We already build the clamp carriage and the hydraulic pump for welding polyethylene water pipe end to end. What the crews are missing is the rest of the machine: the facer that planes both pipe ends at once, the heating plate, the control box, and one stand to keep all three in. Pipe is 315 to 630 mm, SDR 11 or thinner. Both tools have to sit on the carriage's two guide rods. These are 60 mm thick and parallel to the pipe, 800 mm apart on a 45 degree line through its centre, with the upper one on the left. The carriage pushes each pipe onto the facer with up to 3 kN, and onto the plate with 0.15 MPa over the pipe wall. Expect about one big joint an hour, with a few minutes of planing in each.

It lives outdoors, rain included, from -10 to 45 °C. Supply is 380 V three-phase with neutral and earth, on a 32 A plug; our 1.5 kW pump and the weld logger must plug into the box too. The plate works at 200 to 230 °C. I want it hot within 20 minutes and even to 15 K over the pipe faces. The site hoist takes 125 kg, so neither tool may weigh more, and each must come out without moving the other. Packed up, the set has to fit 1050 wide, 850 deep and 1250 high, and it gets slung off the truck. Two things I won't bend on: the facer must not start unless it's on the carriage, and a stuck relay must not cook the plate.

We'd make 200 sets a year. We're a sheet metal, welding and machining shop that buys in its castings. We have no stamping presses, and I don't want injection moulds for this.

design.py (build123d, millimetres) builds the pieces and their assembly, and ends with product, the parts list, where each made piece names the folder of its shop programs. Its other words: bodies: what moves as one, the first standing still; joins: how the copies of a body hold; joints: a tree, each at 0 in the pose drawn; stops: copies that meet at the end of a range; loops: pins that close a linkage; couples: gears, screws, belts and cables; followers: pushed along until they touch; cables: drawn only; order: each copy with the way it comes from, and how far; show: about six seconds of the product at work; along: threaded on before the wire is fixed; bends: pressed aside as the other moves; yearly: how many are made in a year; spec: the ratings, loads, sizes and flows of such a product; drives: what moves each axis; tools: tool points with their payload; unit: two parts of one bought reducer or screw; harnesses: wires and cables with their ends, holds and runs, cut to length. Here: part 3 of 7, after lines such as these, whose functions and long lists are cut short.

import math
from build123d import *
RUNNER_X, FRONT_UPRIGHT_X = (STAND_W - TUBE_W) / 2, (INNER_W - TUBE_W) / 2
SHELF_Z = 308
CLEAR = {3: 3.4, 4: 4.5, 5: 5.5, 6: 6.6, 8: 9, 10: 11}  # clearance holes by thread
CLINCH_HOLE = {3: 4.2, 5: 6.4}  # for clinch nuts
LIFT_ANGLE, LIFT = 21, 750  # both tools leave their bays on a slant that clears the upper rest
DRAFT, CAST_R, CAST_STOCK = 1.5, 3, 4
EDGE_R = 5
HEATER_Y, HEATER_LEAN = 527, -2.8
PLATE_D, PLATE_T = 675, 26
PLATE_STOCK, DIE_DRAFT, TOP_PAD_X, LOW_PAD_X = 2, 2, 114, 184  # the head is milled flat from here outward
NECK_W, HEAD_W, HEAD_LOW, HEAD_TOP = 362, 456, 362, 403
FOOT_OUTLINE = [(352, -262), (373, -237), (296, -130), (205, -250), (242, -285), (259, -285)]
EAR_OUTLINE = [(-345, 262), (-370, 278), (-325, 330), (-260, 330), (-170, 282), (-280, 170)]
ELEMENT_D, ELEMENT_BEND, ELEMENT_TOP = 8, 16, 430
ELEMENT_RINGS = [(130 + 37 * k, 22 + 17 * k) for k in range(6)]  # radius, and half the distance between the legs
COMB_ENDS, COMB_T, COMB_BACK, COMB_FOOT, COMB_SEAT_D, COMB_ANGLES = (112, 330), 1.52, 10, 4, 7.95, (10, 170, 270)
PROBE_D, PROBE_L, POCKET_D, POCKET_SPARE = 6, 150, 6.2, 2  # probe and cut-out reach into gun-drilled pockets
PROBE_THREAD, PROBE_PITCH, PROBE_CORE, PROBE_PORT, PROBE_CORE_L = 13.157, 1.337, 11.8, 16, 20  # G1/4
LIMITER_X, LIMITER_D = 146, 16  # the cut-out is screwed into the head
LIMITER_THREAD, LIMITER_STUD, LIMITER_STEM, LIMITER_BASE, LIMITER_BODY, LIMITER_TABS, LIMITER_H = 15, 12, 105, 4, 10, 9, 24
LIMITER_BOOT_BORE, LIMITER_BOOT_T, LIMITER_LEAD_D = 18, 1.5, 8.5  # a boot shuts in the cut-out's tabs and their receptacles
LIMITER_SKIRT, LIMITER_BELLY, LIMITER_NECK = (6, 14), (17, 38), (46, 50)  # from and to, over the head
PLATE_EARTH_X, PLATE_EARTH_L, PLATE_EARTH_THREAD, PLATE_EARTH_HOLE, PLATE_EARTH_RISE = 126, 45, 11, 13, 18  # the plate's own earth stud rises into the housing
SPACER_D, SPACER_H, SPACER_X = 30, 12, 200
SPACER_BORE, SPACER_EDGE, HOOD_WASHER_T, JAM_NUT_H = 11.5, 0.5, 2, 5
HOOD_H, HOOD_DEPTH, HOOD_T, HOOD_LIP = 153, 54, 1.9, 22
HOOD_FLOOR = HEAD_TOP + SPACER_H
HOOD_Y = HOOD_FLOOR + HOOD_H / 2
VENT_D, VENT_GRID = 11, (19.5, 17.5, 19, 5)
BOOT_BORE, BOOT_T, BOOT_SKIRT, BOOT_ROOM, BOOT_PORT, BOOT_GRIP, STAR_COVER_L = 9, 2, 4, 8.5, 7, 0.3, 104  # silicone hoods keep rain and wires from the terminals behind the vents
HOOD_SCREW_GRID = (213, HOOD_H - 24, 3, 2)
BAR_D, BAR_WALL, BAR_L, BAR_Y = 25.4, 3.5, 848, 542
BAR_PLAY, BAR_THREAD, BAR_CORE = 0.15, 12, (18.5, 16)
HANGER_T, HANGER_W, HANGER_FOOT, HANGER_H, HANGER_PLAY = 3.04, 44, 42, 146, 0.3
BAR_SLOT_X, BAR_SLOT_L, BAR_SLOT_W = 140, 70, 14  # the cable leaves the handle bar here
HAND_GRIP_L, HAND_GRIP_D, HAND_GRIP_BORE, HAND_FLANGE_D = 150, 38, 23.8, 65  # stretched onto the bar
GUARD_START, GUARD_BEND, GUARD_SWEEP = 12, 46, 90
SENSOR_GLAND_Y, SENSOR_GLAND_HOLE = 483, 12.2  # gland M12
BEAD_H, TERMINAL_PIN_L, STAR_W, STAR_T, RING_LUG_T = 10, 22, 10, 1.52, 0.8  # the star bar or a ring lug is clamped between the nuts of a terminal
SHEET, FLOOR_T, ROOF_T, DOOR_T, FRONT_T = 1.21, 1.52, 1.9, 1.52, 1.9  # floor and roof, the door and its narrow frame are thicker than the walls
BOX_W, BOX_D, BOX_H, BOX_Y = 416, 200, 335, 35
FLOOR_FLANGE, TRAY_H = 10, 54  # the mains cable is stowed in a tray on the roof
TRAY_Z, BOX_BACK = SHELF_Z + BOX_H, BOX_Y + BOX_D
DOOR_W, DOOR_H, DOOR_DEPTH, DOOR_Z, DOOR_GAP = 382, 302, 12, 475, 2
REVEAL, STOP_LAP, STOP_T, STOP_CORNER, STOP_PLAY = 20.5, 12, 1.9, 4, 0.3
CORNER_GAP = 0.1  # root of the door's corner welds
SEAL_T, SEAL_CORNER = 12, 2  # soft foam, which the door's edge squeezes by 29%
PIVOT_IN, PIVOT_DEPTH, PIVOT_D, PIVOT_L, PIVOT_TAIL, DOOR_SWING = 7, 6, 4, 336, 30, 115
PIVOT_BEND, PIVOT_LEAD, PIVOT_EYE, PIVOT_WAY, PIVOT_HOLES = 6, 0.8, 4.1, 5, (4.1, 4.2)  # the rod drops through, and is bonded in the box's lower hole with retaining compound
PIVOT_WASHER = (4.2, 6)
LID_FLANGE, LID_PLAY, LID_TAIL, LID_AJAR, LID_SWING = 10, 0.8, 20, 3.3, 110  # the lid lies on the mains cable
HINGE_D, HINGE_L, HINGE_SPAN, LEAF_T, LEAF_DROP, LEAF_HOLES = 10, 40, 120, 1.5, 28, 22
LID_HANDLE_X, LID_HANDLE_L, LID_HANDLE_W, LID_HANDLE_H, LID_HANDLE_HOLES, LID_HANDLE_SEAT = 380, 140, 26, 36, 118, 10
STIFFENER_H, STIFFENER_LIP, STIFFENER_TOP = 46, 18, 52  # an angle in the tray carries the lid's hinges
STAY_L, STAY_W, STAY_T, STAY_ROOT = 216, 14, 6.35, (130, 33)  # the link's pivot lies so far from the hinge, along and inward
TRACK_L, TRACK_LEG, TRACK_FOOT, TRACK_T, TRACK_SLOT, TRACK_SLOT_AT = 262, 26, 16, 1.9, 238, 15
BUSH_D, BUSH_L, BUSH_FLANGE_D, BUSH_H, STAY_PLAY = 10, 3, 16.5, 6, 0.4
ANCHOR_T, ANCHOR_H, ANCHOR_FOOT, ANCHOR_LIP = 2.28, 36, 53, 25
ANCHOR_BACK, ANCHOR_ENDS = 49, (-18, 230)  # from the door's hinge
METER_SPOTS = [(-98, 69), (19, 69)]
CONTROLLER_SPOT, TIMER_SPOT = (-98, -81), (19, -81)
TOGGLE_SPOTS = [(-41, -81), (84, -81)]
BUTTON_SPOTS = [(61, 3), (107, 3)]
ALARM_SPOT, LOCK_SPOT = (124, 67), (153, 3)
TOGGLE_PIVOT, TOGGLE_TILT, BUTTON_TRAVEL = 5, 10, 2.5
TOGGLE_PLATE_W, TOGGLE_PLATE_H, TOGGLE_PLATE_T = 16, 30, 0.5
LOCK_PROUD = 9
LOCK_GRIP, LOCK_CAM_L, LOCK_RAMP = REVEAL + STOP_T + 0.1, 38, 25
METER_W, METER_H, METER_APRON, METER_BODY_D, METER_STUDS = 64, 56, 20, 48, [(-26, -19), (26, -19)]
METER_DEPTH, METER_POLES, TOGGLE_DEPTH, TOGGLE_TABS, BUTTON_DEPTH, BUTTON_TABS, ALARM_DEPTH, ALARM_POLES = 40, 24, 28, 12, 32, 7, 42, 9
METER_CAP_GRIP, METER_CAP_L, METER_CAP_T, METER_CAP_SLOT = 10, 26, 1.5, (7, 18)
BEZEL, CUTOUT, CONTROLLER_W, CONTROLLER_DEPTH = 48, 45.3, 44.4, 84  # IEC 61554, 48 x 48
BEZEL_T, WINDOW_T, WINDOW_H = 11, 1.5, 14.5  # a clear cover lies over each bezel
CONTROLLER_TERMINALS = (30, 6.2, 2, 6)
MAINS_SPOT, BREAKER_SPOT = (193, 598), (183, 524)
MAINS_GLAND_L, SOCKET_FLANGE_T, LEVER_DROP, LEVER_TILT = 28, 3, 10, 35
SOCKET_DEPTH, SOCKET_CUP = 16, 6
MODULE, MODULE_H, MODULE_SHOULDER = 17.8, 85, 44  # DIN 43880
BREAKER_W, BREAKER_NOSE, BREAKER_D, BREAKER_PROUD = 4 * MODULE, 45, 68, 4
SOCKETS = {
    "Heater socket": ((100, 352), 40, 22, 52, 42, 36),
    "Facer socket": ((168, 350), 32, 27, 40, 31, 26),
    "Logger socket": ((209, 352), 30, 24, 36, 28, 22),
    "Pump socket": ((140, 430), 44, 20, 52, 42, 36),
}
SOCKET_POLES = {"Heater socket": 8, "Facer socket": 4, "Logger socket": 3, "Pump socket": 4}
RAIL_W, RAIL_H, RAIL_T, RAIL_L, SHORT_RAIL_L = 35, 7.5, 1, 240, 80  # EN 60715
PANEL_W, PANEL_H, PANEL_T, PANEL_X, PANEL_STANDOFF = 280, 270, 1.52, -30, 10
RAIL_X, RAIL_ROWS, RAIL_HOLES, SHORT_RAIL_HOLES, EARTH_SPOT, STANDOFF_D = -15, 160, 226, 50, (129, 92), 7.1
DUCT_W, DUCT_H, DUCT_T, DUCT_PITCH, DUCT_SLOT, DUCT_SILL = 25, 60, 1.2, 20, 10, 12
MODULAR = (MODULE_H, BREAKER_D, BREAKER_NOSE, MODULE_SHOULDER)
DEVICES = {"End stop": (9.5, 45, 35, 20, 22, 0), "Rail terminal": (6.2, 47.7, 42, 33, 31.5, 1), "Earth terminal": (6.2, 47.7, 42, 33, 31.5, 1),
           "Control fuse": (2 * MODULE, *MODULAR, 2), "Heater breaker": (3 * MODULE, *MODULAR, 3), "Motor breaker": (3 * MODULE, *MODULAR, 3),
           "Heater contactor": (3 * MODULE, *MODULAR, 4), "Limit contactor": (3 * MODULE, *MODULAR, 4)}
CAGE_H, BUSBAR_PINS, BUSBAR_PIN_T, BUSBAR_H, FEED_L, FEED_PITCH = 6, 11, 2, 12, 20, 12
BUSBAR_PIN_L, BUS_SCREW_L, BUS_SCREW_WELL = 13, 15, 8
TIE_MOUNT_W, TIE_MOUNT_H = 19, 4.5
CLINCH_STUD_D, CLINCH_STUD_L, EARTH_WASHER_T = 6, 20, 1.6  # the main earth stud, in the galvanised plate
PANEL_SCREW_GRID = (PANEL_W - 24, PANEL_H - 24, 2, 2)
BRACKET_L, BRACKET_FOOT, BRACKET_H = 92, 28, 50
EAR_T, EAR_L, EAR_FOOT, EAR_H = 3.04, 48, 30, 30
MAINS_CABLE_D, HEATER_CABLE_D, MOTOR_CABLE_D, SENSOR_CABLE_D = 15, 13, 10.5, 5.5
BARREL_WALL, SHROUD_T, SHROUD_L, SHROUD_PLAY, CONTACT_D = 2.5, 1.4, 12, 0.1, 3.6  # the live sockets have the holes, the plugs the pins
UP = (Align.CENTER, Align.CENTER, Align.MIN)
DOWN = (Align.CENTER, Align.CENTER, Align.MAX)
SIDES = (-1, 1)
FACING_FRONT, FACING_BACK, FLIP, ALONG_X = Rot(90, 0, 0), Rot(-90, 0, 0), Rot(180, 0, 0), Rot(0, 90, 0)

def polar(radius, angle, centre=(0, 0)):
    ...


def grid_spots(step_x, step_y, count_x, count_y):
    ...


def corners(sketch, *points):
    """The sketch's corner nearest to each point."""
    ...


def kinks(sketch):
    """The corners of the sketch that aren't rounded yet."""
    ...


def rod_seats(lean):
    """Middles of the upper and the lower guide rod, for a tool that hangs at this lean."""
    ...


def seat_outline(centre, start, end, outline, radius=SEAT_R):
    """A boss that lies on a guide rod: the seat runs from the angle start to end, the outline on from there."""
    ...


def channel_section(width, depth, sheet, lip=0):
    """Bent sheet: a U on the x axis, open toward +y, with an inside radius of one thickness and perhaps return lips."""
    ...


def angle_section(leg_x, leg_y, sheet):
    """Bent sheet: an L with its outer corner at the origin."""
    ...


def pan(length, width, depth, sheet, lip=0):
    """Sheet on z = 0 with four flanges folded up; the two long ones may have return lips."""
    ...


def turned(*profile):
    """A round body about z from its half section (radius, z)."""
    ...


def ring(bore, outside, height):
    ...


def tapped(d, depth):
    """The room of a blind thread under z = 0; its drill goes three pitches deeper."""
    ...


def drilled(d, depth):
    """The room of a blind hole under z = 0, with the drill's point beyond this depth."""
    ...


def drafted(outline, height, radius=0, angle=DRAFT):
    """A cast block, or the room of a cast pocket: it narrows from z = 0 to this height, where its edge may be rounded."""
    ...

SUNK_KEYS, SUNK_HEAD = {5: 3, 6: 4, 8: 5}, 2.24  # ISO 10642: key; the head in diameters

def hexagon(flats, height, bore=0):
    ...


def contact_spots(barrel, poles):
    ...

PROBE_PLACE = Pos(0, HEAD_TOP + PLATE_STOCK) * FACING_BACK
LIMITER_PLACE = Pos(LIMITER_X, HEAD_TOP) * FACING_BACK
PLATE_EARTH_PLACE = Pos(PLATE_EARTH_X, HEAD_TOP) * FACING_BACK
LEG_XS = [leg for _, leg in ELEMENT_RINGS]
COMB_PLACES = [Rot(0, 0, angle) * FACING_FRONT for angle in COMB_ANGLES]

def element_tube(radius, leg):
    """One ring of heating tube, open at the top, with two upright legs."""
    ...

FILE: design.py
def make_heating_element(radius, leg):
    with BuildPart() as element:
        add(element_tube(radius, leg))
        with Locations(*[Pos(side * leg, ELEMENT_TOP) * Rot(-90, 0, 0) for side in SIDES]):
            Cylinder(ELEMENT_D / 2 - 0.5, BEAD_H, align=UP)  # ceramic bead
            Cylinder(4 / 2, TERMINAL_PIN_L, align=UP)  # terminal pin M4
    return element.part


def make_element_comb():
    """Stands on edge in the die and carries the six rings in the plate's middle during the pour; its feet lie outside the pipe zone"""
    inner, outer = COMB_ENDS
    with BuildPart() as comb:
        with BuildSketch():
            with Locations(((inner + outer) / 2, -PLATE_T / 2)):
                Rectangle(outer - inner, PLATE_T / 2, align=UP[1:])
                Rectangle(outer - inner - 2 * COMB_FOOT, PLATE_T / 2 - COMB_BACK, align=UP[1:], mode=Mode.SUBTRACT)
            with Locations(*[(radius, 0) for radius, _ in ELEMENT_RINGS]):
                Circle(COMB_SEAT_D / 2, mode=Mode.SUBTRACT)  # each ring is tied into its seat with a twist of iron wire
        extrude(amount=COMB_T / 2, both=True)
    return comb.part


def heater_casting():
    """The plate as it leaves the die, parted at z = 0, with stock on both faces and on the head."""
    upper, lower = rod_seats(HEATER_LEAN)
    with BuildSketch() as outline:
        Circle(PLATE_D / 2)
        Rectangle(NECK_W, HEAD_LOW, align=UP[1:])
        with Locations((0, (HEAD_LOW + HEAD_TOP) / 2)):
            Rectangle(HEAD_W, HEAD_TOP - HEAD_LOW + 2 * PLATE_STOCK)
        add(seat_outline(upper, -LIFT_ANGLE - HEATER_LEAN, 140, EAR_OUTLINE))
        add(seat_outline(lower, 180 - LIFT_ANGLE - HEATER_LEAN, 64, FOOT_OUTLINE))
        fillet(corners(outline, *FOOT_OUTLINE[:2], *FOOT_OUTLINE[4:], *EAR_OUTLINE[:2]), EDGE_R)
        fillet(corners(outline, *EAR_OUTLINE[2:4]), 40)
        fillet(kinks(outline), CAST_R)
    with BuildPart() as casting:
        for side in SIDES:
            add(drafted(outline.sketch, side * (PLATE_T / 2 + PLATE_STOCK), angle=DIE_DRAFT))
    return casting.part


def head_pads():
    """The cutter's room over and under both ends of the head"""
    with BuildSketch() as pads:
        for x, y, side in ((TOP_PAD_X, HEAD_TOP, Align.MIN), (LOW_PAD_X, HEAD_LOW, Align.MAX)):
            with Locations((x, y)):
                RectangleRounded(HEAD_W / 2 + 2 * EDGE_R - x, 3 * EDGE_R, EDGE_R, align=(Align.MIN, side))
        mirror(about=Plane.YZ)
    return pads.sketch


def make_heating_plate():
    pads = head_pads()
    with BuildPart() as plate:
        add(heater_casting())
        split(bisect_by=Plane.XY.offset(PLATE_T / 2), keep=Keep.BOTTOM)
        split(bisect_by=Plane.XY.offset(-PLATE_T / 2))
        extrude(pads, PLATE_T, both=True, mode=Mode.SUBTRACT)
        for radius, leg in ELEMENT_RINGS:
            add(element_tube(radius, leg), mode=Mode.SUBTRACT)  # the elements are cast in
        with Locations(*COMB_PLACES):
            add(make_element_comb(), mode=Mode.SUBTRACT)
        with Locations(PROBE_PLACE):
            add(drilled(POCKET_D, PROBE_L + POCKET_SPARE), mode=Mode.SUBTRACT)
            add(drilled(PROBE_CORE, PROBE_CORE_L), mode=Mode.SUBTRACT)
            Cylinder(PROBE_THREAD / 2, 2 * PROBE_PORT, mode=Mode.SUBTRACT)  # G1/4 port
        with Locations(LIMITER_PLACE):
            add(drilled(POCKET_D, LIMITER_STEM + POCKET_SPARE), mode=Mode.SUBTRACT)
            add(tapped(8, LIMITER_THREAD), mode=Mode.SUBTRACT)
        with Locations(PLATE_EARTH_PLACE):
            add(tapped(6, PLATE_EARTH_HOLE), mode=Mode.SUBTRACT)
        with Locations(*[Pos(side * SPACER_X, HEAD_TOP) * FACING_BACK for side in SIDES]):
            Cylinder(CLEAR[10] / 2, HEAD_TOP - HEAD_LOW, align=DOWN, mode=Mode.SUBTRACT)
    return plate.part


def make_star_bar():  # joins the left ends of the six elements
    with BuildPart() as bar:
        with BuildSketch():
            SlotArc(Edge.make_line((-LEG_XS[0], 0), (-LEG_XS[-1], 0)), STAR_W)
        extrude(amount=STAR_T)
        with Locations(*[(-x, 0) for x in LEG_XS]):
            Hole(CLEAR[4] / 2)
    return bar.part


def make_cut_out_base():  # the tip of its stem feels the plate beside the outer element, where it runs hottest
    with BuildPart() as base:
        add(hexagon(LIMITER_D + 1, LIMITER_BASE))
        Cylinder(8 / 2, LIMITER_STUD, align=DOWN)
        Cylinder(PROBE_D / 2, LIMITER_STEM, align=DOWN)
    return base.part


def make_thermal_cut_out():  # the ceramic body keeps the contacts off the earthed plate
    with BuildPart() as limiter:
        with Locations((0, 0, LIMITER_BASE)):
            Cylinder(LIMITER_D / 2, LIMITER_BODY, align=UP)
            with GridLocations(LIMITER_TABS, 0, 2, 1):
                Box(0.8, 6.3, LIMITER_H - LIMITER_BASE, align=UP)
    return limiter.part


def make_cut_out_boot():
    """Its neck grips the sleeved lead; it is pushed down over both receptacles and through the housing's floor onto the ceramic body"""
    bores = [(LIMITER_D - BOOT_GRIP, LIMITER_SKIRT), (LIMITER_BOOT_BORE, LIMITER_BELLY), (LIMITER_LEAD_D - BOOT_GRIP, LIMITER_NECK)]
    inside = [(bore / 2, z) for bore, ends in bores for z in ends]
    return turned(*inside, *[(radius + LIMITER_BOOT_T, z) for radius, z in reversed(inside)])


def make_heat_break():  # ceramic, as it is clamped to the hot plate
    with BuildPart() as spacer:
        add(ring(SPACER_BORE, SPACER_D, SPACER_H))
        chamfer(spacer.edges().filter_by(GeomType.CIRCLE), SPACER_EDGE)
    return spacer.part


def make_terminal_housing():
    with BuildPart() as housing:
        add(pan(HEAD_W, HOOD_H, HOOD_DEPTH, HOOD_T, HOOD_LIP))
        with GridLocations(*VENT_GRID):
            Cylinder(VENT_D / 2, HOOD_T, align=UP, mode=Mode.SUBTRACT)
        with Locations((0, 0, HOOD_DEPTH)):
            with GridLocations(*HOOD_SCREW_GRID):
                Cylinder(CLINCH_HOLE[5] / 2, HOOD_T, align=DOWN, mode=Mode.SUBTRACT)
        with Locations(Pos(0, BAR_Y + BAR_PLAY - HOOD_Y, HOOD_DEPTH / 2) * ALONG_X):
            Hole(BAR_D / 2 + BAR_PLAY)  # the bar lies on the bottom of its holes as it is welded
        with Locations(Pos(HEAD_W / 2, SENSOR_GLAND_Y - HOOD_Y, HOOD_DEPTH / 2) * ALONG_X):
            Cylinder(SENSOR_GLAND_HOLE / 2, HOOD_T, align=DOWN, mode=Mode.SUBTRACT)
        # Floor: the probe, the cut-out, the earth stud, the elements' legs and the two bolts each pass through a close hole
        with BuildSketch(Plane((0, -HOOD_H / 2, HOOD_DEPTH / 2), x_dir=(1, 0, 0), z_dir=(0, 1, 0))):
            for xs, diameter in (((0, LIMITER_X), LIMITER_D + 5), ([PLATE_EARTH_X], CLEAR[8]), ([side * x for x in LEG_XS for side in SIDES], ELEMENT_D + 2)):
                with Locations(*[(x, 0) for x in xs]):
                    Circle(diameter / 2)
            with GridLocations(2 * SPACER_X, 0, 2, 1):
                Circle(CLEAR[10] / 2)
        extrude(amount=HOOD_T, mode=Mode.SUBTRACT)
    return housing.part


def make_plate_hanger():
    """An angle in each end of the housing: it carries the plate from its bolt straight up to the handle bar"""
    floor = HOOD_FLOOR + HOOD_T
    with BuildPart() as hanger:
        extrude(angle_section(HANGER_FOOT, HANGER_H, HANGER_T), HANGER_W / 2, both=True)
        for y, diameter in ((BAR_Y + HANGER_PLAY, BAR_D), (SENSOR_GLAND_Y, SENSOR_GLAND_HOLE)):
            with Locations(Pos(0, y - floor) * ALONG_X):
                Hole(diameter / 2 + HANGER_PLAY)
        with Locations(Pos(HEAD_W / 2 - HOOD_T - SPACER_X, 0) * FACING_FRONT):
            Hole(CLEAR[10] / 2)
    return hanger.part


def make_terminal_cover():
    with BuildPart() as cover:
        with BuildSketch():
            RectangleRounded(HEAD_W, HOOD_H, 3)
        extrude(amount=SHEET)
        with GridLocations(*VENT_GRID):
            Hole(VENT_D / 2)
        with GridLocations(*HOOD_SCREW_GRID):
            Hole(CLEAR[5] / 2)
    return cover.part


def make_terminal_boot():
    """Pushed onto an element's pin, it hoods nuts and lug down over the bead; the sleeved lug leaves by a port toward +x"""
    pin = TERMINAL_PIN_L - BEAD_H
    with BuildPart() as boot:
        with Locations((0, 0, -BOOT_SKIRT)):
            Cylinder(BOOT_BORE / 2 + BOOT_T, BOOT_SKIRT + pin + BOOT_T, align=UP)
            fillet(boot.edges().sort_by(Axis.Z)[-1], BOOT_T)
            Cylinder(BOOT_BORE / 2, BOOT_SKIRT + BOOT_ROOM, align=UP, mode=Mode.SUBTRACT)
            Box(BOOT_BORE, BOOT_PORT, BOOT_SKIRT + BOOT_ROOM, align=(Align.MIN, Align.CENTER, Align.MIN), mode=Mode.SUBTRACT)
        Cylinder((4 - BOOT_GRIP) / 2, pin, align=UP, mode=Mode.SUBTRACT)
    return boot.part


def make_star_bar_cover():  # a channel that grips the bar's edges and hoods its six terminals
    height = BOOT_SKIRT + TERMINAL_PIN_L - BEAD_H
    with BuildPart() as cover:
        with BuildSketch(Plane.YZ) as section:
            with Locations((0, -BOOT_SKIRT)):
                Rectangle(STAR_W + 2 * BOOT_T, height + BOOT_T, align=UP[1:])
                fillet(section.vertices().group_by(Axis.Y)[-1], BOOT_T)
                Rectangle(STAR_W - BOOT_GRIP, height, align=UP[1:], mode=Mode.SUBTRACT)
        extrude(amount=STAR_COVER_L / 2, both=True)
    return cover.part


def make_handle_bar():
    with BuildPart() as bar:
        Cylinder(BAR_D / 2, BAR_L)
        Hole(BAR_D / 2 - BAR_WALL)
        with Locations((0, 0, BAR_L / 2)):
            CounterBoreHole(BAR_CORE[0] / 2, 20 / 2, BAR_THREAD, BAR_CORE[1])  # M20 x 1.5 for the gland
        with BuildSketch(Plane.XZ):
            with Locations((0, BAR_SLOT_X)):
                SlotOverall(BAR_SLOT_L, BAR_SLOT_W, rotation=90)
        extrude(amount=BAR_D, mode=Mode.SUBTRACT)
    return bar.part


def make_bar_end_cap():  # the tube squeezes its three barbs
    bore = BAR_D / 2 - BAR_WALL
    with BuildPart() as cap:
        Cylinder(BAR_D / 2, 3, align=UP)
        chamfer(cap.edges().sort_by(Axis.Z)[-1], 1)
        with Locations(*[(0, 0, -4 * k) for k in range(3)]):
            Cone(bore - 1, bore + 0.5, 4, align=DOWN)
        Cylinder(bore - 3, 12, align=DOWN, mode=Mode.SUBTRACT)
    return cap.part


def make_hand_grip():
    half, waist, flange = HAND_GRIP_L / 2, HAND_GRIP_D / 2, HAND_FLANGE_D / 2
    with BuildPart() as grip:
        with BuildSketch(Plane.XZ):
            with BuildLine():
                Line((waist, 0), (waist, half - 26))
                TangentArc((waist, half - 26), (flange - 5, half - 10), tangent=(0, 1))
                ThreePointArc((flange - 5, half - 10), (flange, half - 5), (flange - 5, half))
                Polyline((flange - 5, half), (HAND_GRIP_BORE / 2, half), (HAND_GRIP_BORE / 2, 0))
                mirror(about=Plane.XZ)
            make_face()
        revolve(axis=Axis.Z)
        with Locations(*[(0, 0, z) for z in (-36, -12, 12, 36)]):
            with PolarLocations(waist, 8):
                Box(3.5, 8, 19)  # raised pads
    return grip.part


def make_gland(thread, flats, height, cable):
    """Nylon cable gland, its thread toward -z."""
    with BuildPart() as gland:
        Cylinder(0.45 * flats, height, align=UP)
        fillet(gland.edges().sort_by(Axis.Z)[-1], flats / 8)
        add(hexagon(flats, 0.2 * height))
        with Locations((0, 0, 0.45 * height)):
            add(hexagon(flats, 0.35 * height))
        Cylinder(thread / 2, 9, align=DOWN)
        Hole(cable / 2)
    return gland.part

def make_spiral_gland():
    """Gland M20 with a spiral bend guard, which the cable's weight draws down."""
    bend = Axis((0, -GUARD_BEND, GUARD_START), (1, 0, 0))
    with BuildPart() as gland:
        add(make_gland(20, 27, GUARD_START, HEATER_CABLE_D))
        with BuildSketch(Plane.XY.offset(GUARD_START)):
            Circle(9.5)
            Circle(8, mode=Mode.SUBTRACT)
        revolve(axis=bend, revolution_arc=GUARD_SWEEP)
        for turn in range(8):
            with Locations(Pos(bend.position) * Rot((turn + 0.6) * GUARD_SWEEP / 8, 0, 0) * Pos(0, GUARD_BEND, -2.5)):
                add(ring(17.5, 28 - turn / 2, 5))
    return gland.part


# ---- Control box
INSIDE_W, INSIDE_D = BOX_W - 2 * SHEET, BOX_D - 2 * SHEET
OPENING_W, OPENING_H = DOOR_W + 2 * DOOR_GAP, DOOR_H + 2 * DOOR_GAP
PIVOT_X = PIVOT_IN - DOOR_W / 2
TRAY_HOLE = (PIVOT_X, PIVOT_DEPTH - BOX_D / 2)
LID_L = LID_TAIL + HINGE_D / 2 + BOX_W + LID_PLAY + SHEET
HINGE_SCREW_SPOTS = [(side * HINGE_SPAN / 2 + hole * LEAF_HOLES / 2, TRAY_H - HINGE_D / 2 - LEAF_DROP) for side in SIDES for hole in SIDES]
BRACKET_X = BOX_W / 2 + BREAKER_PROUD - BREAKER_D - RAIL_H
BRACKET_HOLES = [(BRACKET_X + BRACKET_FOOT / 2, BREAKER_SPOT[1] + side * (BRACKET_H / 2 - 9)) for side in SIDES]
RAIL_HOLE_SPOTS = [(RAIL_X + x, y) for x, y in grid_spots(RAIL_HOLES, RAIL_ROWS / 2, 2, 3)]  # two rails and the duct between them
DUCT_SLOTS = grid_spots(DUCT_PITCH, 0, RAIL_L // DUCT_PITCH, 1)


def make_box_shell():
    """Back and both sides, from the middle of the lower front edge."""
    with BuildPart() as shell:
        extrude(Pos(0, BOX_D) * Rot(0, 0, 180) * channel_section(BOX_W, BOX_D - FRONT_T, SHEET), BOX_H - ROOF_T)
        with BuildSketch(Plane((BOX_W / 2, -BOX_Y, -SHELF_Z), x_dir=(0, 1, 0), z_dir=(1, 0, 0))):
            with Locations(MAINS_SPOT):
                Circle(25.2 / 2)  # gland M25
            with Locations(BREAKER_SPOT):
                Rectangle(BREAKER_W + 1, BREAKER_NOSE + 1)
            for spot, _, _, _, screws, hole in SOCKETS.values():
                with Locations(spot):
                    Circle(hole / 2)
                    with GridLocations(screws, screws, 2, 2):
                        Circle(CLINCH_HOLE[3] / 2)
        extrude(amount=-SHEET, mode=Mode.SUBTRACT)
        with BuildSketch(Plane.XZ.offset(-BOX_D)):
            with Locations((PANEL_X, DOOR_Z - SHELF_Z)):
                with GridLocations(*PANEL_SCREW_GRID):
                    Circle(STANDOFF_D / 2)
            with Locations(*[(x, z - SHELF_Z) for x, z in BRACKET_HOLES]):
                Circle(CLEAR[5] / 2)
        extrude(amount=SHEET, mode=Mode.SUBTRACT)
    return shell.part


def make_box_front():
    """From the middle of the door's opening, whose four edges are folded inward."""
    reach, jamb = 2 * FRONT_T, OPENING_H - 2 * REVEAL  # the upright flanges end short, as all four come out of the opening
    with BuildPart() as front:
        with BuildSketch():
            with Locations((0, SHELF_Z - DOOR_Z)):
                Rectangle(BOX_W, BOX_H - ROOF_T, align=UP[1:])
            Rectangle(OPENING_W + 2 * FRONT_T, OPENING_H + 2 * reach, mode=Mode.SUBTRACT)  # the bends, with a relief at each end
            Rectangle(OPENING_W + 2 * reach, jamb + 2 * FRONT_T, mode=Mode.SUBTRACT)
        extrude(amount=-FRONT_T)
        for turn, across, along in ((0, OPENING_W, jamb), (90, OPENING_H, OPENING_W), (180, OPENING_W, jamb), (270, OPENING_H, OPENING_W)):
            extrude(Rot(0, 0, turn) * Pos(across / 2, 0) * Rot(-90, 0, 0) * angle_section(reach + 1, REVEAL, FRONT_T), along / 2, both=True)
        with Locations(Pos(PIVOT_X, 0, -PIVOT_DEPTH) * Rot(90, 0, 0)):
            for hole, align in zip(PIVOT_HOLES, (UP, DOWN)):
                Cylinder(hole / 2, OPENING_H, align=align, mode=Mode.SUBTRACT)
    return front.part


def make_door_stop():
    """It carries the seal and reaches from floor to roof, with seam sealer all round: what comes in at the hinge rod or the front's corners drains off before it"""
    floor, roof = SHELF_Z - DOOR_Z, TRAY_Z - DOOR_Z
    with BuildPart() as stop:
        with BuildSketch():
            with Locations((0, floor + FLOOR_T)):
                Rectangle(INSIDE_W, BOX_H - FLOOR_T - ROOF_T, align=UP[1:])
            with Locations(*[(side * INSIDE_W / 2, floor) for side in SIDES]):
                Rectangle(4 * FLOOR_T, 2 * (FLOOR_FLANGE + STOP_PLAY), mode=Mode.SUBTRACT)  # for the floor's flanges
            with Locations((PIVOT_X + sum(ANCHOR_ENDS) / 2, roof - ROOF_T)):
                Rectangle(ANCHOR_ENDS[1] - ANCHOR_ENDS[0] + 2 * STOP_PLAY, 2 * (ANCHOR_T + STOP_PLAY), mode=Mode.SUBTRACT)  # for the stay's anchor
            RectangleRounded(OPENING_W - 2 * STOP_LAP, OPENING_H - 2 * STOP_LAP, STOP_CORNER, mode=Mode.SUBTRACT)
        extrude(amount=-STOP_T)
    return stop.part


def make_door_seal():
    with BuildPart() as seal:
        with BuildSketch():
            RectangleRounded(OPENING_W, OPENING_H, SEAL_CORNER)
            RectangleRounded(OPENING_W - 2 * STOP_LAP, OPENING_H - 2 * STOP_LAP, STOP_CORNER, mode=Mode.SUBTRACT)
        extrude(amount=SEAL_T)
    return seal.part


def make_box_floor():
    with BuildPart() as floor:
        with Locations((0, (FRONT_T - SHEET) / 2)):
            add(pan(INSIDE_W, BOX_D - FRONT_T - SHEET, FLOOR_FLANGE, FLOOR_T))
        with Locations(*[(side * PIVOT_X, -BOX_D / 2) for side in SIDES]):
            Box(PIVOT_WAY, 4 * PIVOT_DEPTH, FLOOR_FLANGE, mode=Mode.SUBTRACT)  # drains ahead of the door stop
    return floor.part


def make_box_roof():
    """Lies on walls and front, and is welded tight all round. Rain leaves the tray by its corners and runs off outside"""
    with BuildPart() as roof:
        with BuildSketch() as outline:
            Rectangle(BOX_W, BOX_D)
            fillet(outline.vertices().group_by(Axis.Y)[-1], 2 * SHEET)
            with Locations(TRAY_HOLE):
                Circle(PIVOT_WAY / 2, mode=Mode.SUBTRACT)  # the hinge rod passes ahead of the door stop
        extrude(amount=-ROOF_T)
    return roof.part


def make_cable_tray():
    with BuildPart() as tray:
        add(pan(BOX_W, BOX_D, TRAY_H, SHEET))
        with BuildSketch():
            with Locations(TRAY_HOLE):
                Circle(PIVOT_WAY / 2)  # for the hinge rod
        extrude(amount=SHEET, mode=Mode.SUBTRACT)
        with BuildSketch(Plane.YZ.offset(-BOX_W / 2)):
            with Locations(*HINGE_SCREW_SPOTS):
                Circle(CLEAR[5] / 2)
        extrude(amount=SHEET, mode=Mode.SUBTRACT)
        with BuildSketch(Plane.XZ.offset(-BOX_D / 2)):
            with Locations((STAY_ROOT[0] - (BOX_W + HINGE_D) / 2, TRAY_H - HINGE_D / 2 - STAY_ROOT[1])):
                Circle((BUSH_D + STAY_PLAY) / 2)  # the lid's stay turns here
        extrude(amount=SHEET, mode=Mode.SUBTRACT)
    return tray.part


def make_hinge_stiffener():
    """Along y from the middle of its upper edge"""
    with BuildPart() as stiffener:
        extrude(FACING_BACK * angle_section(STIFFENER_LIP, STIFFENER_H, TRACK_T), INSIDE_D / 2, both=True)
        with Locations(*[Pos(0, y, z - STIFFENER_TOP) * ALONG_X for y, z in HINGE_SCREW_SPOTS]):
            Hole(CLINCH_HOLE[5] / 2)
    return stiffener.part


def make_stay_link():
    with BuildPart() as link:
        with BuildSketch():
            with Locations((STAY_L / 2, 0)):
                SlotCenterToCenter(STAY_L, STAY_W)
        extrude(amount=STAY_T)
        with Locations((0, 0), (STAY_L, 0)):
            Hole(5 / 2)  # M5
    return link.part


def make_stay_track():
    with BuildPart() as track:
        extrude(Plane.YZ * angle_section(TRACK_LEG, TRACK_FOOT, TRACK_T), TRACK_L / 2, both=True)
        with BuildSketch():
            with Locations((0, TRACK_SLOT_AT)):
                SlotCenterToCenter(TRACK_SLOT, BUSH_D + STAY_PLAY)
        extrude(amount=TRACK_T, mode=Mode.SUBTRACT)
    return track.part


def make_stay_bush():  # its screw clamps it to the link, and the sheet has play under its flange
    with BuildPart() as bush:
        Cylinder(BUSH_D / 2, BUSH_L, align=UP)
        with Locations((0, 0, BUSH_H)):
            Cylinder(BUSH_FLANGE_D / 2, BUSH_H - BUSH_L, align=DOWN)
            CounterSinkHole(CLEAR[5] / 2, SUNK_HEAD * 5 / 2, counter_sink_angle=90)
    return bush.part


def make_stay_anchor():
    """A channel under the roof, from the door's axis. The stay turns in its lower flange, and it is the strut from there to the hinge rod when the door is forced"""
    left, right = ANCHOR_ENDS
    with BuildPart() as anchor:
        with BuildSketch(Plane.YZ.offset(left)):
            with Locations((ANCHOR_BACK, -ANCHOR_H / 2)):
                add(channel_section(ANCHOR_H, ANCHOR_FOOT, ANCHOR_T), rotation=90)
            with Locations((ANCHOR_BACK - ANCHOR_LIP, -ANCHOR_H)):
                Rectangle(ANCHOR_FOOT, ANCHOR_H, align=(Align.MAX, Align.CENTER), mode=Mode.SUBTRACT)  # the lower flange ends behind the door stop
        extrude(amount=right - left)
        with BuildSketch():
            SlotCenterPoint((0, -PIVOT_DEPTH), (0, 0), PIVOT_HOLES[1])  # the hinge rod bears in this notch
        extrude(amount=-ANCHOR_T, mode=Mode.SUBTRACT)
        with Locations((*STAY_ROOT, -ANCHOR_H)):
            Cylinder((BUSH_D + STAY_PLAY) / 2, ANCHOR_T, align=UP, mode=Mode.SUBTRACT)
    return anchor.part


def make_box_ear():
    with BuildPart() as ear:
        extrude(angle_section(EAR_L, EAR_FOOT, EAR_T), EAR_H / 2, both=True)
        with Locations(Pos(FRONT_UPRIGHT_X - BOX_W / 2, 0) * Rot(90, 0, 0)):
            Hole(CLEAR[8] / 2)
    return ear.part


def make_door():
    with BuildPart() as door:
        add(pan(DOOR_W, DOOR_H, DOOR_DEPTH, DOOR_T), rotation=(180, 0, 0))
        # The flanges meet edge to edge; each corner is welded shut and dressed
        for turn, along, across in ((0, DOOR_W, DOOR_H), (90, DOOR_H, DOOR_W)):
            with BuildSketch(Plane.XY.offset(-DOOR_DEPTH).rotated((0, 0, turn))):
                with GridLocations(0, across - DOOR_T, 1, 2):
                    Rectangle(along - 2 * (DOOR_T + CORNER_GAP), DOOR_T)
            extrude(amount=DOOR_DEPTH - 2 * DOOR_T)
        with BuildSketch():
            with Locations(*METER_SPOTS):
                Circle(METER_BODY_D / 2 + 0.5)
                with Locations(*METER_STUDS):
                    Circle(CLEAR[3] / 2)
            with Locations(CONTROLLER_SPOT, TIMER_SPOT):
                Rectangle(CUTOUT, CUTOUT)
            for spots, hole in ((TOGGLE_SPOTS, 12.2), (BUTTON_SPOTS, 16.2), ([ALARM_SPOT], 22.4), ([LOCK_SPOT], 19.2)):
                with Locations(*spots):
                    Circle(hole / 2)
        extrude(amount=-DOOR_T, mode=Mode.SUBTRACT)
        with Locations(Pos(PIVOT_X, 0, -PIVOT_DEPTH) * Rot(90, 0, 0)):
            Hole(PIVOT_EYE / 2)
    return door.part


def make_door_pivot():  # one rod through both ends of the door; its bent end lies in the tray
    with BuildPart() as pivot:
        with BuildLine(Plane.YZ):
            FilletPolyline((0, -PIVOT_L), (0, 0), (PIVOT_TAIL, 0), radius=PIVOT_BEND)
        with BuildSketch(Plane.XY.offset(-PIVOT_L)):
            Circle(PIVOT_D / 2)
        sweep()
        chamfer(pivot.faces().filter_by(GeomType.PLANE).edges(), PIVOT_LEAD)
    return pivot.part


def make_pivot_washer():  # the door's weight turns on it
    return ring(*PIVOT_WASHER, DOOR_GAP - 0.1)


def make_lid():
    """From the hinge's axis, which runs along y."""
    width = BOX_D + 2 * (LID_PLAY + SHEET)
    with BuildPart() as lid:
        with Locations((LID_L / 2 - LID_TAIL - 2 * SHEET, 0, HINGE_D / 2 + SHEET)):
            add(pan(LID_L + 4 * SHEET, width, LID_FLANGE, SHEET), rotation=(180, 0, 0))
        split(bisect_by=Plane.YZ.offset(-LID_TAIL))
        with Locations((LID_HANDLE_X, 0)):
            with GridLocations(0, LID_HANDLE_HOLES, 1, 2):
                Hole(CLEAR[6] / 2)
    return lid.part


def make_hinge_pin_half(hand):
    """Along y, its pin toward the middle of the lid, its leaf hanging down at +x."""
    with BuildPart() as half:
        add(turned((0, -HINGE_L / 2), (HINGE_D / 2, -HINGE_L / 2), (HINGE_D / 2, 0), (2.75, 0), (2.75, 14), (0, 14)), rotation=(hand * 90, 0, 0))
        with BuildSketch(Plane.YZ.offset(HINGE_D / 2)):
            with Locations((hand * (HINGE_L / 4 + 0.5), -1)):
                Rectangle(HINGE_L / 2 - 1, HINGE_D, align=DOWN[1:])
            with Locations((0, -HINGE_D)):
                Rectangle(HINGE_L, LEAF_DROP - 2, align=DOWN[1:])
            with Locations(*[(side * LEAF_HOLES / 2, -LEAF_DROP) for side in SIDES]):
                Circle(CLEAR[5] / 2, mode=Mode.SUBTRACT)
        extrude(amount=-LEAF_T)
    return half.part


def make_hinge_eye_half():
    with BuildPart() as half:
        with BuildSketch(Plane.XY.offset(0.1)):
            Circle(HINGE_D / 2 - 0.3)
            Rectangle(HINGE_D / 2, 4, align=(Align.MIN, Align.CENTER))  # welding edge
        extrude(amount=HINGE_L / 2)
        Cylinder(2.8, 14.5, align=UP, mode=Mode.SUBTRACT)
    return half.part


def make_lid_handle():
    with BuildPart() as handle:
        with BuildSketch(Plane.YZ) as arch:
            Trapezoid(LID_HANDLE_L, LID_HANDLE_H, 82, align=UP[1:])
            fillet(arch.vertices().group_by(Axis.Y)[-1], 18)
            RectangleRounded(LID_HANDLE_HOLES - 22, 2 * (LID_HANDLE_H - 11), 10, mode=Mode.SUBTRACT)
        extrude(amount=LID_HANDLE_W / 2, both=True)
        fillet(handle.edges().filter_by(Plane.YZ).filter_by_position(Axis.Z, 1, LID_HANDLE_H + 1), 2)
        with BuildSketch(*[Plane.YZ.offset(x) for x in (-7, 0, 7)]):
            RectangleRounded(LID_HANDLE_HOLES - 17, 2 * (LID_HANDLE_H - 4), 10)
        extrude(amount=2.5, both=True, mode=Mode.SUBTRACT)  # cored out between ribs
        with BuildSketch(Plane.XY.offset(LID_HANDLE_SEAT)):
            with GridLocations(0, LID_HANDLE_HOLES + 14, 1, 2):
                SlotCenterToCenter(14, 14, rotation=90)
        extrude(amount=LID_HANDLE_H, mode=Mode.SUBTRACT)  # the screws' wells are open to the ends
        with GridLocations(0, LID_HANDLE_HOLES, 1, 2):
            Hole(CLEAR[6] / 2)
    return handle.part


def make_mounting_plate():
    with BuildPart() as plate:
        with BuildSketch():
            RectangleRounded(PANEL_W, PANEL_H, 4)
            with GridLocations(*PANEL_SCREW_GRID):
                Circle(CLEAR[5] / 2, mode=Mode.SUBTRACT)
            with Locations(*RAIL_HOLE_SPOTS):
                Circle(CLEAR[4] / 2, mode=Mode.SUBTRACT)
            with Locations(EARTH_SPOT):
                Circle(CLINCH_STUD_D / 2, mode=Mode.SUBTRACT)
        extrude(amount=-PANEL_T)
    return plate.part


def make_breaker_bracket():
    with BuildPart() as bracket:
        extrude(angle_section(BRACKET_FOOT, BRACKET_L, HOOD_T), BRACKET_H / 2, both=True)
        with Locations(Pos(0, BOX_BACK - SHEET - BREAKER_SPOT[0]) * ALONG_X):
            with GridLocations(0, SHORT_RAIL_HOLES, 1, 2):
                Hole(CLEAR[4] / 2)
        with Locations(*[Pos(x - BRACKET_X + HOOD_T, 0, z - BREAKER_SPOT[1]) * Rot(90, 0, 0) for x, z in BRACKET_HOLES]):
            Hole(CLINCH_HOLE[5] / 2)
    return bracket.part


def hat_rail(length, holes):
    """Top-hat rail along x, its foot on z = 0."""
    foot = 27
    with BuildPart() as rail:
        Box(length, foot, RAIL_H, align=UP)
        with Locations((0, 0, RAIL_H)):
            Box(length, RAIL_W, RAIL_T, align=DOWN)
            Box(length, foot - 2 * RAIL_T, RAIL_H - RAIL_T, align=DOWN, mode=Mode.SUBTRACT)
        with GridLocations(holes, 0, 2, 1):
            Hole(CLEAR[4] / 2)
    return rail.part


def rail_device(width, height, depth, nose, shoulder, poles, inlet=CAGE_H):
    """Modular device that clips on a rail along x, whose face is z = 0; its terminals open toward +y and -y."""
    edge = RAIL_W / 2 + 0.05
    with BuildPart() as device:
        Box(width, height, shoulder, align=UP)
        Box(width, nose, depth, align=UP)
        with BuildSketch(Plane.YZ):
            Polygon((edge, 0), (edge, -RAIL_T), (edge - 0.8, -RAIL_T), (edge + 0.3, -4), (edge + 1.5, -4), (edge + 1.5, 0), align=None)  # catch with its lead-in
            mirror(about=Plane.YZ)
        extrude(amount=width / 2, both=True)
        with Locations(*[(0, side * y) for side in SIDES for y in (edge - 0.5, edge + 2)]):
            Box(width, 1, 10, align=UP, mode=Mode.SUBTRACT)  # frees the catches' arms
        if poles:
            pitch = width / poles
            screw = ((height + nose) / 4, shoulder) if poles > 1 else (nose / 3, depth)
            for side, opening in zip(SIDES, (CAGE_H, inlet)):
                with GridLocations(pitch, 0, poles, 1):
                    with Locations((0, side * height / 2, shoulder / 2)):
                        Box(0.75 * pitch, 16, opening, mode=Mode.SUBTRACT)  # cage
                    with Locations((0, side * screw[0], screw[1])):
                        Cylinder(min(3.5, pitch / 3), 6, mode=Mode.SUBTRACT)  # its clamp screw
                        Box(0.8, min(6, pitch / 2), 8, mode=Mode.SUBTRACT)
        if poles < 2:
            with Locations((0, 0, depth)):
                Hole(3 / 2, 14)  # for a bridge, or an end stop's screw
    return device.part


def bus_screw_spots(poles):
    return [(x, (MODULE_H + BREAKER_NOSE) / 4) for x, _ in grid_spots(MODULE, 0, poles, 1)]


def bus_device(name):
    """A rail device whose upper screws clamp the busbar's pins"""
    with BuildPart() as device:
        add(rail_device(*DEVICES[name], BUSBAR_PIN_T))
        with Locations(*[(*spot, MODULE_SHOULDER) for spot in bus_screw_spots(DEVICES[name][-1])]):
            CounterBoreHole(5 / 2, 3.5, BUS_SCREW_WELL, MODULE_SHOULDER / 2)
            with Locations((0, 0, -MODULE_SHOULDER / 2)):
                Box(0.75 * MODULE, 8, BUSBAR_PIN_T, mode=Mode.SUBTRACT)
    return device.part


def make_bus_screw():  # from its tip
    with BuildPart() as screw:
        Cylinder(5 / 2, BUS_SCREW_L, align=UP)
        with Locations((0, 0, BUS_SCREW_L + 3)):
            Cylinder(3.3, 3, align=DOWN)
            Box(1, 7, 1.5, align=DOWN, mode=Mode.SUBTRACT)
    return screw.part


def make_branch_breaker():
    width = DEVICES["Heater breaker"][0]
    with BuildPart() as breaker:
        add(bus_device("Heater breaker"))
        with Locations(Pos(0, -LEVER_DROP, BREAKER_D - 2) * Rot(-LEVER_TILT, 0, 0)):
            with GridLocations(MODULE, 0, 3, 1):
                Box(9, 4, 13, align=UP)
            with Locations((0, 0, 15)):
                Box(width - 2, 6, 6)
    return breaker.part


def make_control_fuse():
    with BuildPart() as holder:
        add(bus_device("Control fuse"))
        with Locations((0, BREAKER_NOSE / 3, BREAKER_D)):
            with GridLocations(MODULE, 0, 2, 1):
                Box(14, 5, 5, align=UP)  # grips of the fuse carriers
    return holder.part


def make_busbar():
    """Three-phase comb along x, its pins toward -y, its feed terminals at the right end"""
    length = BUSBAR_PINS * MODULE
    with BuildPart() as comb:
        with Locations((0, BUSBAR_H / 2)):
            Box(length, BUSBAR_H, 15)
            with Locations(((length + FEED_L) / 2, 0)):
                Box(FEED_L, BUSBAR_H, 3 * FEED_PITCH)
            with Locations(*[(length / 2 + FEED_L, 0, z) for z, _ in grid_spots(FEED_PITCH, 0, 3, 1)]):
                Box(16, CAGE_H, CAGE_H, mode=Mode.SUBTRACT)
        with GridLocations(MODULE, 0, BUSBAR_PINS, 1):
            Box(6, BUSBAR_PIN_L, BUSBAR_PIN_T, align=(Align.CENTER, Align.MAX, Align.CENTER))
    return comb.part


def make_neutral_bridge():
    pitch = DEVICES["Rail terminal"][0]
    with BuildPart() as bridge:
        Box(2 * pitch - 1, 4, 4, align=UP)
        with GridLocations(pitch, 0, 2, 1):
            Cylinder(3 / 2, 12, align=DOWN)
    return bridge.part


def make_wiring_duct():
    half = DUCT_W / 2
    with BuildPart() as duct:
        with BuildSketch(Plane.YZ):
            Polygon((0, 0), (half, 0), (half, DUCT_H - 2), (half + 0.6, DUCT_H - 2), (half, DUCT_H), (half - DUCT_T, DUCT_H), (half - DUCT_T, DUCT_T), (0, DUCT_T), align=None)
            mirror(about=Plane.YZ)
        extrude(amount=RAIL_L / 2, both=True)
        with Locations(*[(*spot, DUCT_SILL) for spot in DUCT_SLOTS]):
            Box(DUCT_SLOT, 2 * DUCT_W, DUCT_H, align=UP, mode=Mode.SUBTRACT)
        with GridLocations(RAIL_HOLES, 0, 2, 1):
            Hole(CLEAR[4] / 2)
    return duct.part


def make_duct_cover():  # snaps over the duct's beads
    half = DUCT_W / 2
    with BuildPart() as cover:
        with BuildSketch(Plane.YZ):
            Polygon((0, 0), (half + 0.65, 0), (half + 0.65, -2), (half + 0.05, -2), (half + 0.8, -4.5), (half + 1.8, -4.5), (half + 1.8, DUCT_T), (0, DUCT_T), align=None)
            mirror(about=Plane.YZ)
        extrude(amount=RAIL_L / 2, both=True)
    return cover.part


def make_tie_mount():  # the wires cross it along x
    with BuildPart() as mount:
        with BuildSketch():
            RectangleRounded(TIE_MOUNT_W, TIE_MOUNT_W, 2)
        extrude(amount=1.5)
        Box(9, 9, TIE_MOUNT_H, align=UP)
        with Locations((0, 0, 1.5)):
            Box(5, 9, 1.8, align=UP, mode=Mode.SUBTRACT)
    return mount.part


def make_breaker():
    with BuildPart() as breaker:
        add(rail_device(BREAKER_W, *MODULAR, 4))
        with Locations(Pos(0, -LEVER_DROP, BREAKER_D - 2) * ALONG_X):
            Cylinder(1.55, BREAKER_W - 4, mode=Mode.SUBTRACT)
            with Locations(*[(0, 0, x) for x, _ in grid_spots(MODULE, 0, 4, 1)]):
                Cylinder(7.2, 9.2, mode=Mode.SUBTRACT)
        with Locations((0, 10, BREAKER_D)):
            with GridLocations(MODULE, 0, 4, 1):
                Box(5, 3, 1, mode=Mode.SUBTRACT)  # state windows
        with Locations((-1.5 * MODULE, 17, BREAKER_D)):
            Box(8, 5, 1, align=UP)  # test button of the residual-current trip
    return breaker.part


def make_breaker_lever():
    """About x; the four levers point along z and carry one tie bar."""
    with BuildPart() as lever:
        Cylinder(1.5, BREAKER_W - 4.4, rotation=(0, 90, 0))
        with GridLocations(MODULE, 0, 4, 1):
            Cylinder(7, 9, rotation=(0, 90, 0))
            Box(9, 4, 13, align=UP)
        with Locations((0, 0, 15)):
            Box(BREAKER_W - 2, 6, 6)
    return lever.part


def make_meter_case():
    with BuildPart() as case:
        Box(METER_W, METER_H, 5, align=UP)
        with Locations((0, -METER_H / 2, 5)):
            Box(METER_W, METER_APRON, 6, align=(Align.CENTER, Align.MIN, Align.MIN))
        fillet(case.edges().filter_by(Axis.Z).filter_by(lambda edge: abs(edge.center().Y) > METER_H / 2 - 1), 2)
        with Locations((0, METER_STUDS[0][1], 5)):
            Cylinder(3.5, 8, align=UP)  # zero screw
            with Locations((0, 0, 8)):
                Box(0.8, 7, 2, mode=Mode.SUBTRACT)
            with Locations(*[(side * 25, 5, 6) for side in SIDES]):
                Cone(2, 1.4, 1, align=UP)  # screws of the dial
            with PolarLocations(34, 11, 50, 80, endpoint=True):
                Box(4, 0.5, 0.6, mode=Mode.SUBTRACT)  # scale
            with PolarLocations(22, 1, 130):
                Box(20, 0.8, 1, align=UP)  # pointer
        Cylinder(METER_BODY_D / 2, METER_DEPTH, align=DOWN)
        with Locations(*METER_STUDS):
            Cylinder(3 / 2, 10, align=DOWN)
        with GridLocations(METER_POLES, 0, 2, 1):
            Cylinder(4 / 2, METER_DEPTH + 12, align=DOWN)  # terminals
    return case.part


def make_meter_glass():
    with BuildPart() as glass:
        with Locations((0, METER_APRON / 2, 5)):
            Box(METER_W, METER_H - METER_APRON, 6, align=UP)
            fillet(glass.edges().filter_by(Axis.Z).group_by(Axis.Y)[-1], 2)
            Box(METER_W - 3, METER_H - METER_APRON - 3, 4.5, align=UP, mode=Mode.SUBTRACT)
        with Locations((0, 0, 5)):
            Box(METER_W - 3, METER_H - METER_APRON, 4.5, align=UP, mode=Mode.SUBTRACT)
    return glass.part


def make_meter_shroud():
    """Pushed over the meter's back, it keeps fingers from the live studs; the wires leave by two slots below"""
    with BuildPart() as shroud:
        Cylinder(METER_BODY_D / 2 + METER_CAP_T, METER_CAP_L, align=DOWN)
        fillet(shroud.edges().sort_by(Axis.Z)[0], METER_CAP_T)
        Cylinder(METER_BODY_D / 2, METER_CAP_L - METER_CAP_T, align=DOWN, mode=Mode.SUBTRACT)
        with GridLocations(METER_POLES, 0, 2, 1):
            Box(METER_CAP_SLOT[0], METER_BODY_D, METER_CAP_SLOT[1], align=(Align.CENTER, Align.MAX, Align.MAX), mode=Mode.SUBTRACT)
    return shroud.part


def make_controller(displays, keys):
    with BuildPart() as case:
        Box(BEZEL, BEZEL, BEZEL_T, align=UP)
        chamfer(case.edges().group_by(Axis.Z)[-1], 1.5)
        with Locations(*[(3, 11 - 11 * row, BEZEL_T) for row in range(displays)]):
            with GridLocations(7, 0, 4, 1):
                Box(5.5, 9, 1, mode=Mode.SUBTRACT)  # display cells
            with Locations((-20, -2.5), (-20, 2.5)):
                Box(3, 3, 1, mode=Mode.SUBTRACT)  # state lamps
        with Locations(*[(x, -12, BEZEL_T) for x in keys]):
            Cylinder(3, 1.6)
        Box(CONTROLLER_W, CONTROLLER_W, CONTROLLER_DEPTH, align=DOWN)
        with Locations((0, 0, -CONTROLLER_DEPTH)):
            with GridLocations(*CONTROLLER_TERMINALS):
                Box(9, 5, 6, mode=Mode.SUBTRACT)  # screw terminals
    return case.part


def make_controller_cover():
    with BuildPart() as cover:
        Box(BEZEL + 2 * WINDOW_T, BEZEL + 2 * WINDOW_T, WINDOW_H, align=UP)
        fillet(cover.edges().filter_by_position(Axis.Z, 1, WINDOW_H), WINDOW_T)
        Box(BEZEL, BEZEL, WINDOW_H - WINDOW_T, align=UP, mode=Mode.SUBTRACT)
    return cover.part


def make_controller_clamp():
    with BuildPart() as clamp:
        Box(BEZEL + 3, BEZEL + 3, 12, align=DOWN)
        Box(CONTROLLER_W, CONTROLLER_W, 12, align=DOWN, mode=Mode.SUBTRACT)
    return clamp.part


def make_toggle_switch():
    with BuildPart() as switch:
        with Locations((0, 0, -DOOR_T)):
            Box(17.5, 29, 20, align=DOWN)
            Cylinder(12 / 2, 10, align=UP)
            with GridLocations(0, TOGGLE_TABS, 1, 2):
                Box(6.3, 0.8, TOGGLE_DEPTH, align=DOWN)  # tabs
        with Locations((0, 0, TOGGLE_PIVOT)):
            Sphere(3.05, mode=Mode.SUBTRACT)
            Cone(2, 3.4, 5, align=UP, mode=Mode.SUBTRACT)
    return switch.part


def make_toggle_lever():
    with BuildPart() as lever:
        Cone(1.8, 3, 19, align=UP)
        fillet(lever.edges().sort_by(Axis.Z)[-1], 2)
        Sphere(3)
    return lever.part


def make_toggle_plate():
    with BuildPart() as plate:
        with BuildSketch():
            RectangleRounded(TOGGLE_PLATE_W, TOGGLE_PLATE_H, 5)
        extrude(amount=TOGGLE_PLATE_T)
        Hole(12.2 / 2)
    return plate.part


def make_toggle_cap():
    with BuildPart() as cap:
        add(hexagon(19, 5))
        with Locations((0, 0, 5)):
            Cone(9, 7, 6, align=UP)
        Hole(12 / 2)
    return cap.part


def make_button_body():
    with BuildPart() as body:
        add(turned((0, -26), (7, -26), (7, -15), (8, -15), (8, 0), (9.5, 0), (9.5, 1.5), (8.5, 2.5), (6.55, 2.5), (6.55, -6), (0, -6)))
        with GridLocations(BUTTON_TABS, 0, 2, 1):
            Box(0.5, 2.8, BUTTON_DEPTH, align=DOWN)  # solder tabs
    return body.part


def make_button():
    return turned((0, BUTTON_TRAVEL - 6), (6.5, BUTTON_TRAVEL - 6), (6.5, 2.5), (6, 3), (0, 3))


def make_alarm():
    with BuildPart() as alarm:
        Cylinder(29 / 2, 17, align=UP)
        fillet(alarm.edges().sort_by(Axis.Z)[-1], 1.5)
        with BuildSketch(alarm.faces().sort_by(Axis.Z)[-1]):
            with PolarLocations(0, 4, 45):
                SlotArc(Edge.make_circle(10.5, start_angle=-26, end_angle=26), 2)
            with PolarLocations(4.5, 2, 90):
                Circle(3)
        extrude(amount=-1.5, mode=Mode.SUBTRACT)  # sound slots
        Cylinder(22 / 2, 14, align=DOWN)
        Cylinder(9.5, ALARM_DEPTH, align=DOWN)
        with Locations(*[(side * ALARM_POLES / 2, 0, -ALARM_DEPTH) for side in SIDES]):
            Box(5, 5, 14, mode=Mode.SUBTRACT)  # screw terminals
    return alarm.part


def make_lock_barrel():
    return turned((6.55, 0.2 - LOCK_GRIP), (9.5, 0.2 - LOCK_GRIP), (9.5, 0), (11.5, 0), (11.5, 3), (9.5, LOCK_PROUD), (6.55, LOCK_PROUD))


def make_lock_plug():
    with BuildPart() as plug:
        with Locations((0, 0, -LOCK_GRIP)):
            Cylinder(6.5, LOCK_GRIP + LOCK_PROUD + 1, align=UP)
            Box(8, 8, 1.8, align=DOWN)
            Cylinder(5 / 2, 20, mode=Mode.SUBTRACT)
        with Locations((0, 0, LOCK_PROUD + 0.1)):
            Cylinder(8, 3, align=UP)
            Box(2, 8, 12, mode=Mode.SUBTRACT)  # keyway
    return plug.part


def make_lock_cam():
    """Its leading corner is bent back to a ramp, which draws the door onto its seal"""
    half, thick = 8, 2
    bend = Edge.make_line((LOCK_CAM_L / 2, -half), (LOCK_CAM_L, 3))
    with BuildPart() as cam:
        with BuildSketch():
            Circle(half)
            Polygon((0, -half), bend @ 0, bend @ 1, (LOCK_CAM_L, half), (0, half), align=None)
            Rectangle(8.1, 8.1, mode=Mode.SUBTRACT)
        extrude(amount=-thick)
        with BuildSketch(Plane(bend @ 0, x_dir=(bend % 0).rotate(Axis.Z, 90), z_dir=bend % 0)):
            Polygon((0, 0), polar(10, 180 + LOCK_RAMP), polar(10, 180 + LOCK_RAMP, (0, -thick)), (0, -thick), align=None)
        extrude(amount=bend.length)
    return cam.part


def socket_contacts(name):
    return contact_spots(SOCKETS[name][1], SOCKET_POLES[name])


def make_socket(name):
    """Round panel socket on a square flange."""
    _, barrel, length, flange, screws, hole = SOCKETS[name]
    with BuildPart() as socket:
        with BuildSketch():
            RectangleRounded(flange, flange, 4)
            with GridLocations(screws, screws, 2, 2):
                Circle(CLEAR[3] / 2, mode=Mode.SUBTRACT)
        extrude(amount=SOCKET_FLANGE_T)
        Cylinder(barrel / 2, length, align=UP)
        chamfer(socket.edges().sort_by(Axis.Z)[-1], 1)
        Cylinder(hole / 2 - 0.3, SOCKET_DEPTH, align=DOWN)
        with Locations(*socket_contacts(name)):
            Cylinder(CONTACT_D / 2, SOCKET_DEPTH + SOCKET_CUP, align=DOWN)  # solder cups
        with Locations((0, 0, length)):
            Cylinder(barrel / 2 - BARREL_WALL, 2, align=DOWN, mode=Mode.SUBTRACT)
            with Locations(*socket_contacts(name)):
                Cylinder(CONTACT_D / 2, SHROUD_L, align=DOWN, mode=Mode.SUBTRACT)
        with Locations((0, 0, length - SHROUD_L)):
            add(ring(barrel - 2 * (BARREL_WALL + SHROUD_T), barrel - 2 * BARREL_WALL, SHROUD_L), mode=Mode.SUBTRACT)
    return socket.part


def make_socket_cap(name):
    """Rubber cap with a pull tab below and a strap above."""
    barrel, length = SOCKETS[name][1:3]
    with BuildPart() as cap:
        Cylinder(barrel / 2, 4, align=UP)
        fillet(cap.edges().sort_by(Axis.Z)[-1], 1.5)
        Cylinder(barrel / 2 - BARREL_WALL + 0.4, 2, align=DOWN)  # the barrel squeezes it
        with BuildSketch():
            with Locations((0, -barrel / 2)):
                SlotOverall(16, 10, rotation=90)
        extrude(amount=2)
        with BuildSketch(Plane.XZ.offset(0.5 - barrel / 2)):
            Rectangle(6, 1.5, align=UP[1:])
        revolve(axis=Axis((0, barrel / 2 - 0.5, (SOCKET_FLANGE_T + 2 - length) / 2), (-1, 0, 0)), revolution_arc=172)
    return cap.part


def make_probe():
    with BuildPart() as probe:
        add(hexagon(17, 10))
        Cylinder(4, 45, align=UP)
        Cylinder(PROBE_THREAD / 2, 12, align=DOWN)
        Cylinder(PROBE_D / 2, PROBE_L, align=DOWN)
    return probe.part
